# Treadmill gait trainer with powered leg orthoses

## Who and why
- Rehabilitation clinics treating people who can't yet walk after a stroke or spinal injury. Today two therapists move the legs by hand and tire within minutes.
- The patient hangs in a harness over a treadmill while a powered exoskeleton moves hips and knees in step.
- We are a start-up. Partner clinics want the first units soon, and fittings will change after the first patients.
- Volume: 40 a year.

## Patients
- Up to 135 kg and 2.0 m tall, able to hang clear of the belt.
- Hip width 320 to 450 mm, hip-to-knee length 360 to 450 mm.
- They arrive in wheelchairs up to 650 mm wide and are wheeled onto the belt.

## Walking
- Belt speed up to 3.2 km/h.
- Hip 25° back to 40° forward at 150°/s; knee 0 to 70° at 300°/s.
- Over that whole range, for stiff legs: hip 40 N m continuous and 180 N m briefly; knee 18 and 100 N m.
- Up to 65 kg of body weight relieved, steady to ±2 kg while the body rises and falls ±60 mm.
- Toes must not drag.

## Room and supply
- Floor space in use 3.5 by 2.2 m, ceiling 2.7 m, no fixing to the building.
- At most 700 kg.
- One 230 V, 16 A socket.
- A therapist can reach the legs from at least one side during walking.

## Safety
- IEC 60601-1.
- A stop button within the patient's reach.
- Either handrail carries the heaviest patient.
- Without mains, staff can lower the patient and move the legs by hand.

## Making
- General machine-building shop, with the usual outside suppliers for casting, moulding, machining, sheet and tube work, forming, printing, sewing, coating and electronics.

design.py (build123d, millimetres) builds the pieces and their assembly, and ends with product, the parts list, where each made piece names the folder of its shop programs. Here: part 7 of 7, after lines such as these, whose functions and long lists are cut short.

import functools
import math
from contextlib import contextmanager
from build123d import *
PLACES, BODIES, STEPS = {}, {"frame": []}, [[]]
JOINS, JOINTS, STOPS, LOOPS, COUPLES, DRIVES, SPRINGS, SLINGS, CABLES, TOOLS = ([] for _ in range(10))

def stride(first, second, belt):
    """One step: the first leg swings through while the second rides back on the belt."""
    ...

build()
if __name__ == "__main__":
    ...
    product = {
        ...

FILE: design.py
        # 230 V 16 A: inlet with breaker, earth to base, tower and tray, 3500 VA isolating transformer. Always on: fan, screen (50 W)
        #   and control supply (520 W). Behind the two mains contactors in series: the 48 V supply (1300 W) and the treadmill driver
        #   (1360 W; 180 V to the belt motor, held to 7 A; it also reads the encoder and both foot sensors). 3230 W in all.
        # 48 V 25 A, 37 A peak, fused 30 A, with the brake chopper (15 A): amplifiers 3 to 6 (25 A, 50 A peak) for hips and knees. One 9 mm
        #   cable each goes to a 40 A plug on the junction boxes, with the motor (2 x 2.5 mm2, as far as the motor itself), its encoder, and the
        #   force board's supply, force and angle. At peak a hip takes 29 A and a knee 33 A; all four stalled draw 1060 W from the rail.
        # 24 V 20 A, backed by the battery. Fused 2 A: controller, and through it stop board, keypad, pendant, carriage and latch sensors;
        #   3 A: operator panel; 2 A: safety relay and coils; 25 A, behind the DC contactor: amplifier 1 (winch, with its brake, encoder and
        #   limit switches) and 2 (preload). All amplifiers and the treadmill driver share one bus with the controller.
        # Stop button, hand switch and the stop board's watchdog relay lie in both channels of the safety relay. It drops all three
        #   contactors and the amplifiers' enable, so that belt, legs and hoist lose power and the winch's brake closes; it resets only on an edge,
        #   and only if all mirror contacts are shut. Unless the gate's pin is home in its bush, each channel of the latch sensor drops a relay
        #   of its own, and with it the mains contactors alone: the hoist works on from the pendant.
        # When its enable drops, each leg amplifier first brakes its motor to rest at the peak current, into the chopper, and takes the torque
        #   off after 0.2 s (safe stop 1, IEC 61800-5-2): no joint coasts into its buffers, and the legs can then be moved by hand.
        # The spreader ends the hoist's lift at the switch in the boom's nose, wherever the carriage stands: it lies in series with the winch's
        #   upper limit, which is set 70 further for a patient who hangs.
        # Emergency lowering: while it is held, the lever on the tower takes winch and brake off the amplifier and puts them on the battery,
        #   downward, through the lower limit switch. It needs no mains, controller or reset.
        "cables": CABLES,
        "order": STEPS[0],
        "show": [{"move": {"winch": -70, "lift": 3, "preload": -8}, "seconds": 1},
                 *stride("right", "left", 0), *stride("left", "right", 660), *stride("right", "left", 1320), *stride("left", "right", 1980),
                 *stride("right", "left", 2640)],
        "carries": [{"on": ["Deck-1"], "newtons": 1350}, {"on": ["Rope sheave-3"], "newtons": 1350}, {"on": ["Handrail-1"], "newtons": 1350},
                    {"on": ["Handrail-2"], "newtons": 1350}],
        "spec": {"grams": 530000, "volts": 230, "watts": 3230},
    }
